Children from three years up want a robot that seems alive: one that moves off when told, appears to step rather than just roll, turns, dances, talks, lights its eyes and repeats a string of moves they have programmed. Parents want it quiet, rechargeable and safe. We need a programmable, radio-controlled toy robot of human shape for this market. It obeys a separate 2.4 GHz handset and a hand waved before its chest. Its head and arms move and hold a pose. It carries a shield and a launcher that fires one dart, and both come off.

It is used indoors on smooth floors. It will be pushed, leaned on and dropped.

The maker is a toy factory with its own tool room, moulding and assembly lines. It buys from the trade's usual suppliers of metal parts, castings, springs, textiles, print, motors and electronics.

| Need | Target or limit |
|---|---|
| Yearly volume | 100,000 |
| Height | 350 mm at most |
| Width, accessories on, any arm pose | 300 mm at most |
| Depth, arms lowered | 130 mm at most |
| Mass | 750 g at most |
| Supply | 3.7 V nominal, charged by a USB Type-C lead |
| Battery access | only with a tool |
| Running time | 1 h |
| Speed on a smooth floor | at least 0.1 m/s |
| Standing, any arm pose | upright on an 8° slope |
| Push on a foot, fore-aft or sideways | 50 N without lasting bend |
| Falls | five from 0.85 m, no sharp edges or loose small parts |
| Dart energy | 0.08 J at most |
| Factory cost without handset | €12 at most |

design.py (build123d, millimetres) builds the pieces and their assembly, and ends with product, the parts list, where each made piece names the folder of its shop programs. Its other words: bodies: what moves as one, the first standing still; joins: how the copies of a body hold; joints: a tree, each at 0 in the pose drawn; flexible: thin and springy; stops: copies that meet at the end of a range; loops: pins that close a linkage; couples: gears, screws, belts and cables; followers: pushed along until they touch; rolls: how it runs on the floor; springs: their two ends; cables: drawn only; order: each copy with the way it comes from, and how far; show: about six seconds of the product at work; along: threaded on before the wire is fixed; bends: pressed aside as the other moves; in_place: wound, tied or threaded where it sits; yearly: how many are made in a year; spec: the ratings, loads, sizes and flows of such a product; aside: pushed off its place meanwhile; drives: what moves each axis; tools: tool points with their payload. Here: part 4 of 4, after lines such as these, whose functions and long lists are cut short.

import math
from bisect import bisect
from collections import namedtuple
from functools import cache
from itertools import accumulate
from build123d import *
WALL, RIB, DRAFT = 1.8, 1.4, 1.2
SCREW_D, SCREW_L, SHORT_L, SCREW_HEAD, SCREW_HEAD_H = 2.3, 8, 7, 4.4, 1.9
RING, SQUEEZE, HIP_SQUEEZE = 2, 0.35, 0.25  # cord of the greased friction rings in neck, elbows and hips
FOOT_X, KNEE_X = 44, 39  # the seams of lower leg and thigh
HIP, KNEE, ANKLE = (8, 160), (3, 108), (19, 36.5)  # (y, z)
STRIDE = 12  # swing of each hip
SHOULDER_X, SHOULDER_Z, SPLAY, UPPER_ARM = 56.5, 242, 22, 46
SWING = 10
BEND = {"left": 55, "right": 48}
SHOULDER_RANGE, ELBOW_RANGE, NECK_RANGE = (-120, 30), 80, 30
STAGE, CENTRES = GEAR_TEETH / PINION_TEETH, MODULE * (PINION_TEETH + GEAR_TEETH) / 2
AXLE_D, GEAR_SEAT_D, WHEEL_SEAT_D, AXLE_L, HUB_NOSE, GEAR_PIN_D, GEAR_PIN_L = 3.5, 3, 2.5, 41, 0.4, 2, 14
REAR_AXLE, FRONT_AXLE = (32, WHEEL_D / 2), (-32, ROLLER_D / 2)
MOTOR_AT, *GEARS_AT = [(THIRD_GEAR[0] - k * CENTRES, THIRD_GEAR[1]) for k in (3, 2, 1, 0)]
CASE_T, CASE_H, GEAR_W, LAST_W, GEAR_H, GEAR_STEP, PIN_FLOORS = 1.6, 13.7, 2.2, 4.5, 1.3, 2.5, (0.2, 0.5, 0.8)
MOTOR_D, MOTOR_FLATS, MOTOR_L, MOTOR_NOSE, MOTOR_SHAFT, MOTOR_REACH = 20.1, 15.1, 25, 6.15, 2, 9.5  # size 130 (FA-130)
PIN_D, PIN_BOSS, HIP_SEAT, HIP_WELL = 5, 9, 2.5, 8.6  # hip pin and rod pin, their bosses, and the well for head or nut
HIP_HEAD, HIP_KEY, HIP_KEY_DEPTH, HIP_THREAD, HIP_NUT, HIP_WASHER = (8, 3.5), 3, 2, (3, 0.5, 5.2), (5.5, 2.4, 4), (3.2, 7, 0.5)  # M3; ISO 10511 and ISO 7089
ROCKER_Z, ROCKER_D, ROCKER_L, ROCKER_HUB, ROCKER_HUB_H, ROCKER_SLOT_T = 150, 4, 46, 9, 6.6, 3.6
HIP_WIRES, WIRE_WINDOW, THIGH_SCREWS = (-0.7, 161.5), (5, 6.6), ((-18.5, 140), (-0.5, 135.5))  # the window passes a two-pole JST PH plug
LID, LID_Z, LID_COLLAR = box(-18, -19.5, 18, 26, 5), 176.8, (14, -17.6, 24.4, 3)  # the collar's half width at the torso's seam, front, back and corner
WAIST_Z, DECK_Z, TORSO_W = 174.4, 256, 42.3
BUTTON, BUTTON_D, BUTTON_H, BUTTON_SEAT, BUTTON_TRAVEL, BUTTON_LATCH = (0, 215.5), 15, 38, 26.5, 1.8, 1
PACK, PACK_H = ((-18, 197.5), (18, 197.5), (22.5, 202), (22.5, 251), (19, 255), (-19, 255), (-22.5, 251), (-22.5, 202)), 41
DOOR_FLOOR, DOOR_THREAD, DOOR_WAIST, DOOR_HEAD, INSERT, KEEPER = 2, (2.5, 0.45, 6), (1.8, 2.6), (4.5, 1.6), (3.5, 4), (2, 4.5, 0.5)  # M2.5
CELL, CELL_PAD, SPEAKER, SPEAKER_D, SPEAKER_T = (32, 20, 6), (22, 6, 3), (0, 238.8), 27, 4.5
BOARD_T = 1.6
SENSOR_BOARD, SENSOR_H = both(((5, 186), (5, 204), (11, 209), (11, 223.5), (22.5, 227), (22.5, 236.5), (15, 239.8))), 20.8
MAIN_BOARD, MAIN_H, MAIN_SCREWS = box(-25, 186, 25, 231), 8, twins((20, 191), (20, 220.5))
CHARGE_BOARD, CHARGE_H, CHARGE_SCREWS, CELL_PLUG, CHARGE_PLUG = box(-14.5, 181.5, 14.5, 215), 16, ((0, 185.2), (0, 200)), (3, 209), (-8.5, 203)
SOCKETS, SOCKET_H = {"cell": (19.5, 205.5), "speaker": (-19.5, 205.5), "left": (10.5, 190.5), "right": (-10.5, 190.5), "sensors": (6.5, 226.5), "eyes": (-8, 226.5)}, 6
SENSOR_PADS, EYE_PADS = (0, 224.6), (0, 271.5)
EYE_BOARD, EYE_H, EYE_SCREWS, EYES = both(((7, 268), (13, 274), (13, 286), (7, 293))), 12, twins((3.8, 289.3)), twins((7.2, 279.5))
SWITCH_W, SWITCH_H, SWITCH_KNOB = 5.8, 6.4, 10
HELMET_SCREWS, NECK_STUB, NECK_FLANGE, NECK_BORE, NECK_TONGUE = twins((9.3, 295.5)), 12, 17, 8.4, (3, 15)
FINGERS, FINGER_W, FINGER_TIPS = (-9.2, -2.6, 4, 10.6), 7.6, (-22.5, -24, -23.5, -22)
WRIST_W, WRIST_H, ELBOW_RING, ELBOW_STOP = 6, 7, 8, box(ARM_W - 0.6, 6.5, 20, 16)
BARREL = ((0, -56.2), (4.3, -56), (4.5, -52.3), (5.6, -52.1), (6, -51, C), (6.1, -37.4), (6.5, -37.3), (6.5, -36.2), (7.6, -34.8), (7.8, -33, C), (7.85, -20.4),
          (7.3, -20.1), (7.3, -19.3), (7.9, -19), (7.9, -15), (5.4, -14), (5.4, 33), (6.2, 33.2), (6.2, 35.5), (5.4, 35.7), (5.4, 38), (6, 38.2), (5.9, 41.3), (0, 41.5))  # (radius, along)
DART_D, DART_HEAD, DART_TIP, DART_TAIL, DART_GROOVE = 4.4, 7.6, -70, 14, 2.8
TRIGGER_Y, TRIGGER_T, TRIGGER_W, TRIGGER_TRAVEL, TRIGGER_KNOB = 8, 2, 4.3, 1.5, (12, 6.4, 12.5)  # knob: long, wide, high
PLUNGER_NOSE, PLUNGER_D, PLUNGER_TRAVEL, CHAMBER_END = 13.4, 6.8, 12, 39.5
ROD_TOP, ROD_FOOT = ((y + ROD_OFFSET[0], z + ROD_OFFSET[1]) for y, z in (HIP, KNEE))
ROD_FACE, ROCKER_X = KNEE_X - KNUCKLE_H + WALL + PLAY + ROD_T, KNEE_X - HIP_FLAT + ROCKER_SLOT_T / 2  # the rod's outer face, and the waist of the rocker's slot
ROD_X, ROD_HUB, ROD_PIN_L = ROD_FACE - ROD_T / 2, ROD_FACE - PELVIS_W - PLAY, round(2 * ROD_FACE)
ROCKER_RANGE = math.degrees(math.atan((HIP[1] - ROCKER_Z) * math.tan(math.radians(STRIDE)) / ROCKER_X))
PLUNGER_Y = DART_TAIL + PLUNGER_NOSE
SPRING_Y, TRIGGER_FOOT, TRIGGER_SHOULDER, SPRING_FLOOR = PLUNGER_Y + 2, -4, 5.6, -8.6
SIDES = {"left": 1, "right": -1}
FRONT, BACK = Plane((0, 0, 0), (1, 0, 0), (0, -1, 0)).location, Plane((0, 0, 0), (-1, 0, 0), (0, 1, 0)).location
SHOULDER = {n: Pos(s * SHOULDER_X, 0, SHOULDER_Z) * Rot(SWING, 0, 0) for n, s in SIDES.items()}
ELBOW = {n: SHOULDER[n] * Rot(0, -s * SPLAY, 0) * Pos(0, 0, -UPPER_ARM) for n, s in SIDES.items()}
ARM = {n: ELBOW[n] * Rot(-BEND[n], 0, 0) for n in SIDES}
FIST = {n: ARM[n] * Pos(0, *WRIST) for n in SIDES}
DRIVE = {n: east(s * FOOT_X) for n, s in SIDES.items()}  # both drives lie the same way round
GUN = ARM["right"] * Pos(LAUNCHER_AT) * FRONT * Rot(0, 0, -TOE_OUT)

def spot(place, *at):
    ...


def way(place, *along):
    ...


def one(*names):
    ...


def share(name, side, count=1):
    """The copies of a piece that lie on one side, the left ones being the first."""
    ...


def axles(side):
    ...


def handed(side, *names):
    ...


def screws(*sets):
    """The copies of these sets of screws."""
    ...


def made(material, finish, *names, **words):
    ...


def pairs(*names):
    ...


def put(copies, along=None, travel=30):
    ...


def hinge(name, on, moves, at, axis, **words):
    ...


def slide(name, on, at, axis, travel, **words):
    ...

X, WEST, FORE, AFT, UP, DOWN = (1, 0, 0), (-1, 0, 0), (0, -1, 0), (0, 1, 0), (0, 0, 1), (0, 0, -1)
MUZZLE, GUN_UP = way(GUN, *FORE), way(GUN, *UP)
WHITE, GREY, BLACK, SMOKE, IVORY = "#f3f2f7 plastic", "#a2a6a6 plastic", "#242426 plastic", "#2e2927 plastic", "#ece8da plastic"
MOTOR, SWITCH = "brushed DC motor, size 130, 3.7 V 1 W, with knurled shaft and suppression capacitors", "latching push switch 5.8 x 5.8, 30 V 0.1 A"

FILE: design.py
def side_bodies(n):
    (rear, front), gears = axles(n), share("Cluster gear", n, 3)
    return {
        f"{n} upper arm": [*handed(n, "dome front", "dome back"), *(share(name, n)[0] for name in ("Dome cap", "Detent wheel", "Upper arm outer", "Upper arm inner")), *screws(f"{n} dome")],
        f"{n} forearm": [*handed(n, "forearm outer", "forearm inner", "fist outer", "fist inner"), *share("Elbow ring", n), *share("Mount clip", n), *screws(f"{n} forearm"),
                         *(one("Shield") if n == "left" else [*one("Launcher top", "Launcher bottom", "Trigger spring", "Launch spring"), *screws("launcher")])],
        f"{n} thigh": [*handed(n, "thigh outer", "thigh inner", "thigh panel"), *share("Hip ring", n), *screws(f"{n} thigh")],
        f"{n} rod": share("Leg rod", n),
        f"{n} shin": [*handed(n, "shin outer", "shin inner", "knee guard outer", "knee guard inner"), *share("Ankle disc", n, 2), *share("Gear pin", n, 3),
                      *(share(name, n)[0] for name in ("Toe cap", "Sole", "Gear case", "Gear cover", "Motor case")), *screws(f"{n} knee", f"{n} shin", f"{n} drive")],
        f"{n} wheels": [rear, *share("Axle gear", n), *share("Wheel", n, 2), *share("Tyre", n, 2)],
        f"{n} rollers": [front, *share("Roller", n, 2)],
        f"{n} rotor": [*share("Motor rotor", n), *share("Pinion", n)],
        **{f"{n} gear {k}": [gear] for k, gear in enumerate(gears, 1)},
    }


def side_joins(n):
    (rear, front), (outer, inner) = axles(n), handed(n, "shin outer", "shin inner")
    return [*([*copies, "press"] for copies in (
        (*share("Pinion", n), *share("Motor rotor", n)), (*share("Axle gear", n), rear),
        *((wheel, rear) for wheel in share("Wheel", n, 2)),
        *((roller, front) for roller in share("Roller", n, 2)), *zip(share("Tyre", n, 2), share("Wheel", n, 2)))),
        *([*copies, "glue"] for copies in (*zip(share("Ankle disc", n, 2), (outer, inner)), (*share("Toe cap", n), outer), (*share("Dome cap", n), *handed(n, "dome front")),
                                           (*share("Ear cap", n), "Helmet front-1"), handed(n, "fist inner", "fist outer"), (*share("Upper arm inner", n), *share("Upper arm outer", n)))),
        [*handed(n, "thigh panel", "thigh outer"), "snap"], [*share("Sole", n), *share("Gear case", n), "snap"], [*share("Mount clip", n), *handed(n, "forearm outer"), "snap"],
        [*share("Eye lamp", n), "Eye board-1", "solder"]]


def side_joints(n, s):
    stride = [-STRIDE, STRIDE]
    shafts = {"wheels": REAR_AXLE, "rollers": FRONT_AXLE, "rotor": MOTOR_AT, **{f"gear {k}": at for k, at in enumerate(GEARS_AT, 1)}}
    return [hinge(f"{n} shoulder", "torso", f"{n} upper arm", spot(SHOULDER[n], s * (TORSO_W - SHOULDER_X), 0, 0), X, range=[a - SWING for a in SHOULDER_RANGE],
                  holds_by=[*share("Detent leaf", n), *share("Detent wheel", n)]),
            hinge(f"{n} elbow", f"{n} upper arm", f"{n} forearm", spot(ELBOW[n], 0, 0, 0), way(ELBOW[n], -1, 0, 0), range=[-BEND[n], ELBOW_RANGE - BEND[n]],
                  holds_by=[*share("Elbow ring", n), *share("Upper arm inner", n)]),
            # The foot drives swing the hips against the drag of their rings
            hinge(f"{n} hip", "torso", f"{n} thigh", (s * KNEE_X, *HIP), X, range=stride, holds_by=[*share("Hip ring", n), "Pelvis-1"]),
            hinge(f"{n} knee", f"{n} thigh", f"{n} shin", (s * KNEE_X, *KNEE), X, range=stride),
            hinge(f"{n} rod", "torso", f"{n} rod", (s * ROD_X, *ROD_TOP), X, range=stride),
            *(hinge(f"{n} {name}", f"{n} shin", f"{n} {name}", spot(DRIVE[n], *at, 0), X) for name, at in shafts.items())]


def side_stops(n):
    return [*({"joint": f"{n} shoulder", "at": a - SWING, "between": [*share("Detent wheel", n), "Torso back-1"]} for a in SHOULDER_RANGE),
            *({"joint": f"{n} elbow", "at": a - BEND[n], "between": [*handed(n, "forearm outer"), *share("Upper arm outer", n)]} for a in (0, ELBOW_RANGE)),
            *({"joint": f"{n} hip", "at": a, "between": [*handed(n, "thigh inner"), *share("Leg rod", n)]} for a in (-STRIDE, STRIDE))]


def gear_train(n):
    """Four stages, from the wheels back to the motor."""
    train = [(f"{n} wheels", *share("Axle gear", n)), *((f"{n} gear {k}", share("Cluster gear", n, 3)[k - 1]) for k in (3, 2, 1)), (f"{n} rotor", *share("Pinion", n))]
    return [{"follows": b, "drive": a, "ratio": -STAGE, "between": [small, large]} for (a, large), (b, small) in zip(train, train[1:])]


def leg_steps(n, s):
    out, inward, (rear, front) = (s, 0, 0), (-s, 0, 0), axles(n)
    on_axle = lambda name: [put(copy, side, 15) for copy, side in zip(share(name, n, 2), (X, WEST))]
    return [
        {"group": f"{n} motor", "steps": [put([*share("Motor case", n), *share("Motor rotor", n)]), put(share("Pinion", n), X, 15)]},
        {"group": f"{n} rear axle", "steps": [put(rear), put(share("Axle gear", n), X, 15)]},
        {"group": f"{n} sole", "steps": [put(share("Sole", n)), put(front, X, 45), *on_axle("Roller")]},
        {"group": f"{n} drive", "steps": [
            put(share("Gear case", n)), put(f"@{n} motor", WEST), put(share("Gear pin", n, 3), X, 20), *(put(gear, X, 20) for gear in share("Cluster gear", n, 3)),
            put(f"@{n} rear axle", X, 45), put(share("Gear cover", n), X, 15), put(screws(f"{n} drive"), X, 12), *on_axle("Wheel"), *on_axle("Tyre"), put(f"@{n} sole", DOWN, 35)]},
        {"group": f"{n} leg", "steps": [
            put(handed(n, "shin outer")), put(f"@{n} drive", inward, 45), put(share("Leg rod", n), inward, 15),
            put(handed(n, "shin inner"), inward, 45), put(screws(f"{n} shin"), inward, 40), *(put(disc, side, 15) for disc, side in zip(share("Ankle disc", n, 2), (out, inward))),
            put(share("Toe cap", n), FORE, 10), put(handed(n, "thigh inner"), inward, 35), put(handed(n, "thigh outer"), out, 35), put(screws(f"{n} thigh"), out, 25),
            put(handed(n, "knee guard outer"), out, 35), put(handed(n, "knee guard inner"), inward, 35), put(screws(f"{n} knee"), inward, 35)]}]


def arm_steps(n, s):
    out, inward, fore, aft = way(ARM[n], s, 0, 0), way(ARM[n], -s, 0, 0), way(SHOULDER[n], *FORE), way(SHOULDER[n], *AFT)
    return [
        {"group": f"{n} fist", "steps": [put(handed(n, "fist outer")), put(handed(n, "fist inner"), inward, 10)]},
        {"group": f"{n} upper arm", "steps": [put(share("Upper arm outer", n)), put(share("Upper arm inner", n), inward, 10)]},
        {"group": f"{n} arm", "steps": [
            put(handed(n, "forearm outer")), put([f"@{n} upper arm", f"@{n} fist"], inward, 20), put(share("Elbow ring", n), inward, 10), put(handed(n, "forearm inner"), inward, 25),
            put(screws(f"{n} forearm"), inward), put(handed(n, "dome front"), fore), put(handed(n, "dome back"), aft), put(screws(f"{n} dome"), aft),
            put(share("Dome cap", n), way(SHOULDER[n], *UP), 15), put(share("Detent wheel", n), (-s, 0, 0), 15)]}]


def lead(colour, d, *runs):
    """A wire through points, given in runs of (body, point, point, ...)."""
    marks = [(body, Vector(at)) for body, *points in runs for at in points]
    heads = [((marks[min(k + 1, len(marks) - 1)][1] - at).normalized() if k < len(marks) - 1 else Vector()) + ((at - marks[k - 1][1]).normalized() if k else Vector()) for k, (_, at) in enumerate(marks)]
    return {"d": d, "finish": f"{colour} plastic", "through": [[body, [round(v, 2) for v in at], [round(v, 3) for v in head.normalized()]] for (body, at), head in zip(marks, heads)]}


def plug(name, by=0):
    """Where a lead leaves the main board's socket."""
    x, z = SOCKETS[name]
    return (x + by, -MAIN_H, z), (x + by, SOCKET_H - MAIN_H, z)


def motor_lead(n, s, colour, by):
    end, (y, z), e = s * FOOT_X - CASE_T / 2 - MOTOR_L + 2.5, HIP_WIRES, by / 1.6
    return lead(colour, 0.9, ("torso", *plug(n, by), (s * 10.5 + e, 2, 187.5), (s * 10 + e, 1.5, 183), (s * 10 + e, y, LID_Z), (s * 9, y + e, z + 6), (s * 15, y + e, z)),
                (f"{n} thigh", (s * 20, y + e, z), (s * 29, y + 1.5 + e, z - 7), (s * (KNEE_X - 1) + e, 6.5, 137), (s * (KNEE_X + 2.5) + e, 0.5, 122)),
                (f"{n} shin", (s * (KNEE_X + 2.5) + e, -1.2, 115), (s * (KNEE_X + 2.5) + e, -2.6, 106), (s * (KNEE_X + 1) + e, 0, 85), (s * FOOT_X - 8, 3 + e, 52), (end + 4, MOTOR_AT[0] + 2 * by, 33),
                 (end, MOTOR_AT[0] + 3 * by, MOTOR_AT[1] + MOTOR_FLATS / 2)))


POLES = (("red", 1), ("black", -1))
# The cell's lead (x, spread, h) turns round the cell's end. The two leads from the back half lie in loops, which let it lie beside the front half while they are plugged in
CELL_LEAD = ((13, 1, 35), (15.5, 1, 35), (18.9, 1, 31.7), (15.5, 1, 28.4), (7, 1.5, 28.4))
SUPPLY_LOOP = ((3, 4, 203), (-8, 3.5, 204), (-13, 7, 208), (-8, 11.5, 213), (8, 11, 214), (18, 8, 212), (19.5, 3, 206.5))
SPEAKER_LOOP = ((-20, 4, 203), (-20, 9, 196), (-19, 15, 199), (-18, 15, 210), (-15, 9, 219), (-6, 9, 222), (-1, 17, 224), (0, 27, 229))
product = {
    "name": "Programmable RC toy robot",
    "yearly": 100000,
    "pieces": {
        **made("ABS", WHITE, "Torso front", "Torso back", "Battery door", "Pelvis", "Pelvis lid", "Helmet front", "Helmet back", "Sole",
               *pairs("dome front", "dome back", "forearm outer", "forearm inner", "thigh outer", "thigh inner", "shin outer", "shin inner")),
        **made("ABS", GREY, "Chest plate", "Pelvis tab", "Crest front", "Crest back", "Dome cap", "Upper arm outer", "Upper arm inner", "Ankle disc", "Toe cap",
               *pairs("fist outer", "fist inner", "thigh panel", "knee guard outer", "knee guard inner")),
        **made("ABS", BLACK, "Port insert", "Shield", "Launcher top", "Launcher bottom", "Mount clip"),
        **made("PC", "#1c1a16 clear", "Visor"),
        **made("PC", SMOKE, "Crest lens", "Chest button", "Belly lens"),
        **made("PC", "#6e6662 plastic", "Ear cap"),
        **made("acetal (POM)", IVORY, "Detent wheel", "Rocker sleeve", "Pinion", "Cluster gear", "Axle gear", "Plunger"),
        **made("acetal (POM)", IVORY, "Detent leaf", flexible=True),
        **made("acetal (POM)", BLACK, "Trigger", "Leg rod", "Gear case", "Gear cover", "Wheel", "Roller"),
        **made("PP", BLACK, "Dart"),
        **made("TPE", "black rubber", "Tyre"),
        **made("cold-heading steel C10C", "nickel", "Axle", "Roller axle"),
        **made("bolt steel 23MnB4", "nickel", "Hip pin", "Rod pin", "Rocker bar"),
        **made("stainless steel 304", "stainless steel", "Launch spring", "Trigger spring"),
        **made("FR4", "green", "Main board", "Sensor board", "Charge board"),
        **made("FR4", "black", "Eye board"),
        "Screw": {"bought": f"TAPPING {SCREW_D}x{SCREW_L}"},
        "Short screw": {"bought": f"TAPPING {SCREW_D}x{SHORT_L}"},
        "Gear pin": {"bought": f"ISO2338 {GEAR_PIN_D}x{GEAR_PIN_L}"},
        "Neck ring": {"bought": f"ORING {NECK_STUB}x{RING}"},
        "Elbow ring": {"bought": f"ORING {ELBOW_RING}x{RING}"},
        "Hip ring": {"bought": f"ORING {PIN_D}x{RING}"},
        "Hip washer": {"bought": f"ISO7089 M{HIP_THREAD[0]}"},
        "Hip nut": {"bought": f"ISO10511 M{HIP_THREAD[0]}"},
        "Motor case": {"bought": MOTOR, "finish": "zinc steel", "grams": 16},
        "Motor rotor": {"bought": MOTOR, "finish": "steel", "grams": 0.8},
        "Switch body": {"bought": SWITCH, "finish": "black plastic", "grams": 0.3},
        "Switch knob": {"bought": SWITCH, "finish": "blue plastic", "grams": 0.05},
        "Cell": {"bought": "lithium polymer cell 602030, 3.7 V 350 mAh, 5 C, 32 long with its protection circuit and 10 k thermistor, on a three-pole JST PH plug", "finish": "blue plastic", "grams": 9},
        "Cell pad": {"bought": "self-adhesive foam pad, 3 mm", "material": "foam", "finish": "black rubber", "grams": 0.03},
        "Charge socket": {"bought": "USB Type-C socket, six poles, upright, 6.5 high, 5 V 3 A", "finish": "stainless steel", "grams": 0.5},
        "Door screw": {"bought": "captive cross-recess screw DIN 7964 M2.5 x 6, waisted", "material": "steel", "finish": "zinc steel", "grams": 0.3,
                       "threads": [{"male": True, "d": DOOR_THREAD[0], "pitch": DOOR_THREAD[1], "from": [0, 0, -DOOR_WAIST[1]], "to": [0, 0, -DOOR_THREAD[2]]}]},
        "Door keeper": {"bought": "retaining washer for M2.5 captive screws, 2 x 4.5 x 0.5", "material": "PA6", "finish": "white plastic", "grams": 0.01, "flexible": True},
        "Door insert": {"bought": f"INSERT M{DOOR_THREAD[0]}x{INSERT[1]}"},
        "Speaker": {"bought": "speaker 27 mm, 8 ohm 0.5 W", "finish": "black plastic", "grams": 6},
        "Eye lamp": {"bought": "green LED 3528 with lens, 2.1 V 20 mA", "finish": "#30ff40 plastic", "grams": 0.04},
    },

    "bodies": {
        "torso": one("Torso front"),
        "head": [*one("Helmet front", "Helmet back", "Visor", "Crest front", "Crest back", "Crest lens", "Eye board", "Neck ring"),
                 *(copy for n in SIDES for name in ("Ear cap", "Eye lamp") for copy in share(name, n)), *screws("helmet", "eye board")],
        "rocker": one("Rocker sleeve", "Rocker bar"),
        "button": one("Chest button"), "switch": one("Switch knob"), "trigger": one("Trigger"), "plunger": one("Plunger"), "dart": one("Dart"),
        **side_bodies("left"), **side_bodies("right"),
    },
    "joins": [
        *([*one(*names), "glue"] for names in (("Belly lens", "Torso front"), ("Speaker", "Torso back"), ("Pelvis tab", "Pelvis"), ("Visor", "Helmet front"),
                                               ("Crest front", "Helmet front"), ("Crest back", "Helmet back"), ("Crest lens", "Crest front"), ("Mount clip", "Shield"), ("Cell pad", "Battery door"))),
        [*one("Rocker bar", "Rocker sleeve"), "press"], [*one("Rod pin", "Pelvis"), "press"],
        [*one("Door insert", "Torso back"), "press"], [*one("Door keeper", "Battery door"), "press"],
        [*one("Switch body", "Sensor board"), "solder"], [*one("Charge socket", "Charge board"), "solder"], *side_joins("left"), *side_joins("right"),
    ],
    "joints": [
        hinge("neck", "torso", "head", (0, 0, DECK_Z), UP, range=[-NECK_RANGE, NECK_RANGE], holds_by=one("Neck ring", "Torso front")),
        *side_joints("left", 1), *side_joints("right", -1),
        hinge("rocker", "torso", "rocker", (0, HIP[0], ROCKER_Z), UP, range=[-ROCKER_RANGE, ROCKER_RANGE]),
        slide("button", "torso", spot(FRONT, *BUTTON, BUTTON_SEAT), AFT, BUTTON_TRAVEL),
        slide("switch", "torso", spot(FRONT, *BUTTON, SENSOR_H + SWITCH_H), AFT, BUTTON_TRAVEL),
        slide("trigger", "right forearm", spot(GUN, 0, TRIGGER_Y, 0), way(GUN, *DOWN), TRIGGER_TRAVEL),
        slide("dart", "right forearm", spot(GUN, 0, 0, 0), MUZZLE, DART_TAIL - BARREL[0][1] + 2, comes_out=True, after={"trigger": TRIGGER_TRAVEL}),
        slide("plunger", "right forearm", spot(GUN, 0, PLUNGER_Y, 0), MUZZLE, PLUNGER_TRAVEL),
    ],
    "stops": [*({"joint": "neck", "at": a, "between": one("Helmet front", "Torso front")} for a in (-NECK_RANGE, NECK_RANGE)), *side_stops("left"), *side_stops("right"),
              {"joint": "button", "at": 0, "between": one("Chest button", "Torso front")}, {"joint": "switch", "at": BUTTON_TRAVEL, "between": one("Switch knob", "Switch body")},
              {"joint": "trigger", "at": 0, "between": one("Trigger", "Launcher top")}, {"joint": "trigger", "at": TRIGGER_TRAVEL, "between": one("Trigger", "Launcher bottom")},
              {"joint": "plunger", "at": PLUNGER_TRAVEL, "between": one("Plunger", "Launcher bottom")}],
    "loops": [loop for n, s in SIDES.items() for loop in (
        {"between": [f"{n} rod", f"{n} shin"], "at": [s * ROD_X, *ROD_FOOT], "axis": X},
        {"between": [f"{n} thigh", "rocker"], "type": "slot", "at": [s * ROCKER_X, HIP[0], ROCKER_Z], "axis": X, "along": [s * (HIP[1] - ROCKER_Z) / ROCKER_X, 0, 1]})],
    "couples": [*gear_train("left"), *gear_train("right")],
    "followers": [{"joint": "switch", "between": one("Switch knob", "Chest button"), "toward": -1}, {"joint": "plunger", "between": one("Plunger", "Dart"), "toward": 1}],
    "bends": [[*share("Detent leaf", n), *share("Detent wheel", n)] for n in SIDES],
    "springs": [{"copy": "Launch spring-1", "from": ["right forearm", spot(GUN, 0, CHAMBER_END, 0)], "to": ["plunger", spot(GUN, 0, SPRING_Y, 0)]},
                {"copy": "Trigger spring-1", "from": ["right forearm", spot(GUN, 0, TRIGGER_Y, SPRING_FLOOR)], "to": ["trigger", spot(GUN, 0, TRIGGER_Y, TRIGGER_FOOT)]}],
    "rolls": {"along": FORE, "wheels": [[f"{n} {joint}", *share(name, n, 2)] for n in SIDES for joint, name in (("wheels", "Tyre"), ("rollers", "Roller"))]},
    # The motor gives 0.55 mN m running and 1.2 stalled, and 5,600 rpm free; the gears give 53:1 at 70%.
    "drives": [{"joint": f"{n} wheels", "by": [*share("Motor case", n), *share("Motor rotor", n)], "rated": 0.02, "peak": 0.045, "speed": 630, "brake": False} for n in SIDES],
    "tools": [{"on": handed(n, "fist outer")[0], "at": spot(FIST[n], 0, 0, min(FINGER_TIPS)), "payload_kg": 0} for n in SIDES],
    # Rails: VBAT, 3.7 V, 0.3 A running and 1.5 A at most, from the cell through its protection, the charge board, the resettable fuse F1 (holds 0.75 A, trips at 1.5)
    #   and the transistor Q1; the chest switch, which is the stop button, works Q1 and so cuts everything.
    #   +3V0, 60 mA from the main board's regulator, for controller, radio, sound memory, lamps and infrared parts.
    #   VBUS, 5 V 0.25 A from the USB socket in the back, for the TP4056 on the charge board, which reads the cell's thermistor on the white lead.
    # Motors: the two bridges of the MX1508 (1.5 A each), by a red and a black lead through pelvis, hip and knee.
    # Speaker: the PAM8302 amplifier, by two leads. Eye lamps: a pin of the controller, by two leads through the neck.
    # Chest switch, infrared emitters and receiver, and belly lamp: on the sensor board, by seven leads to Q1 and the controller.
    "cables": [
        *(motor_lead(n, s, colour, by) for n, s in SIDES.items() for colour, by in POLES),
        *(lead(colour, 0.9, ("torso", *(spot(BACK, x, CELL_PLUG[1] - 2.7 + by * spread, h) for x, spread, h in CELL_LEAD),
                             *(spot(BACK, CELL_PLUG[0], CELL_PLUG[1] + 2 * by, CHARGE_H + BOARD_T + h) for h in (SOCKET_H + 1, 0)))) for colour, by in (("red", 1), ("white", 0), ("black", -1))),
        *(lead(colour, 0.9, ("torso", *(spot(BACK, CHARGE_PLUG[0], CHARGE_PLUG[1] + by, CHARGE_H - h) for h in (0, SOCKET_H + 1)), *((x, y, z + by) for x, y, z in SUPPLY_LOOP), *reversed(plug("cell", by))))
          for colour, by in POLES),
        *(lead(colour, 0.9, ("torso", *plug("speaker", by), *((x + by, y, z) for x, y, z in SPEAKER_LOOP), (3 * by, PACK_H - WALL - 2.7, SPEAKER[1] - 9))) for colour, by in POLES),
        *(lead(colour, 0.9, ("torso", *plug("eyes", by), (by - 6, 3, 233), (by - 1, 1, 245)), ("head", (by, 0, DECK_Z), (by, -1, 264), (by, -5.5, EYE_PADS[1] - 0.8), (by, BOARD_T - EYE_H, EYE_PADS[1])))
          for colour, by in (("green", 1), ("black", -1))),
        *(lead(colour, 0.8, ("torso", *plug("sensors", -2 * k), (6.5 - 2 * k, 1.5, 231), (6 - 1.8 * k, -2, 235.5), (4 - 1.6 * k, -8.5, 235), (1 - 1.5 * k, -11.6, 227.5),
                             *((SENSOR_PADS[0] - 1.5 * k, BOARD_T - SENSOR_H + h, SENSOR_PADS[1]) for h in (4.3, 0))))
          for k, colour in zip(range(-3, 4), ("orange", "black", "red", "yellow", "white", "blue", "green"))),
    ],
    # The leads come with their plugs. They are laid into the open shells, slots and notches; only the motors' plugs are passed through a window, in the thigh.
    # Gears, pins and O-rings are greased.
    "order": [
        *leg_steps("left", 1), *leg_steps("right", -1),
        {"group": "pelvis", "steps": [put("Pelvis-1"), put("Pelvis tab-1", FORE, 10), put("Rocker sleeve-1", UP), put("Rocker bar-1", X, 50), put("Rod pin-1", X, 65)]},
        {"group": "legs", "steps": [
            put("@left leg"), put("Hip pin-1", X, 100), put("Hip ring-1", WEST, 70), put("@pelvis", WEST, 90), put("Hip ring-2", WEST, 35), put("@right leg", WEST, 45),
            put("Hip washer-1", WEST, 12), put("Hip nut-1", WEST, 12), put("Pelvis lid-1", UP), put(screws("pelvis"), UP, 20),
            *(put(handed(n, "thigh panel"), (s, 0, 0), 15) for n, s in SIDES.items())]},
        *arm_steps("left", 1), *arm_steps("right", -1),
        {"group": "eyes", "steps": [put("Eye board-1"), put(["Eye lamp-1", "Eye lamp-2"], FORE, 5)]},
        {"group": "head", "steps": [
            put("Helmet front-1"), put("Visor-1", AFT), put("@eyes", AFT, 20), put(screws("eye board"), AFT, 20), put("Helmet back-1", AFT, 20), put(screws("helmet"), AFT, 25),
            *(put(share("Ear cap", n), (s, 0, 0), 10) for n, s in SIDES.items()), put("Crest front-1", FORE), put("Crest back-1", AFT), put("Crest lens-1", FORE, 10), {"put": ["Neck ring-1"], "in_place": "opened"}]},
        {"group": "launcher", "steps": [
            put("Launcher bottom-1"), *(put(copy, GUN_UP, 20) for copy in (*one("Trigger spring", "Trigger", "Plunger", "Launch spring"), "Mount clip-2", "Launcher top-1")),
            put(screws("launcher"), way(GUN, *DOWN), 15), {**put("Dart-1", MUZZLE, 75), "aside": {"Trigger-1": way(GUN, 0, 0, -TRIGGER_TRAVEL)}}]},
        {"group": "sensors", "steps": [put("Sensor board-1"), put(one("Switch body", "Switch knob"), FORE, 10)]},
        {"group": "door", "steps": [put("Battery door-1"), put(one("Cell pad", "Door keeper"), FORE, 10)]},
        {"group": "shield", "steps": [put("Shield-1"), put("Mount clip-1", way(ARM["left"], -1, 0, 0), 10)]},
        {"group": "charger", "steps": [put("Charge board-1"), put("Charge socket-1", AFT, 10)]},
        {"group": "back", "steps": [put("Torso back-1"), put("Door insert-1", AFT, 10), put("Speaker-1", FORE, 45), put("@charger", FORE, 30), put(screws("charge board"), FORE, 25)]},
        put("Torso front-1"), put("Chest plate-1", FORE), put(screws("chest"), AFT), put(one("Belly lens", "Chest button", "Port insert"), AFT, 45), put("@sensors", AFT, 35),
        put(screws("port insert", "sensor board"), AFT), put(["Detent leaf-1", "Detent leaf-2"], AFT, 20), put(screws("leaves"), AFT, 20), put("Main board-1", AFT, 15), put(screws("main board"), AFT, 20),
        *(put(f"@{name}", AFT, 70) for name in ("legs", "left arm", "right arm", "head", "back")), put(screws("torso"), AFT, 45), put("Cell-1", AFT, 15),
        {"put": ["@door"], "path": [[-2.7, 0, 0], [0, 15, 0]]}, put("Door screw-1", AFT, 12),
        put("@shield", way(ARM["left"], *X), 15), put("@launcher", way(ARM["right"], -1, 0, 0), 15),
    ],
    "show": [
        {"move": {"button": BUTTON_TRAVEL}, "seconds": 0.3}, {"move": {"button": BUTTON_LATCH}, "light": True, "seconds": 0.3},
        {"move": {"left hip": -STRIDE + 1, "roll": 25, "left shoulder": 10, "right shoulder": -30, "neck": 20}, "seconds": 0.8},
        {"move": {"left hip": STRIDE - 1, "roll": 60, "left shoulder": -30, "right shoulder": 10, "neck": -20}, "seconds": 1},
        {"move": {"left hip": 0, "roll": 85, "neck": 0}, "seconds": 0.7},
        {"move": {"roll": 170, "left shoulder": -50, "left elbow": 20, "right shoulder": -90, "right elbow": -40, "neck": -25}, "seconds": 1.6},
        {"move": {"trigger": TRIGGER_TRAVEL}, "seconds": 0.3}, {"move": {"dart": DART_TAIL - BARREL[0][1]}, "seconds": 0.5},
    ],
    "spec": {"size": [260, 110, 310], "grams": 560, "volts": 3.7, "run_hours": 1},
}
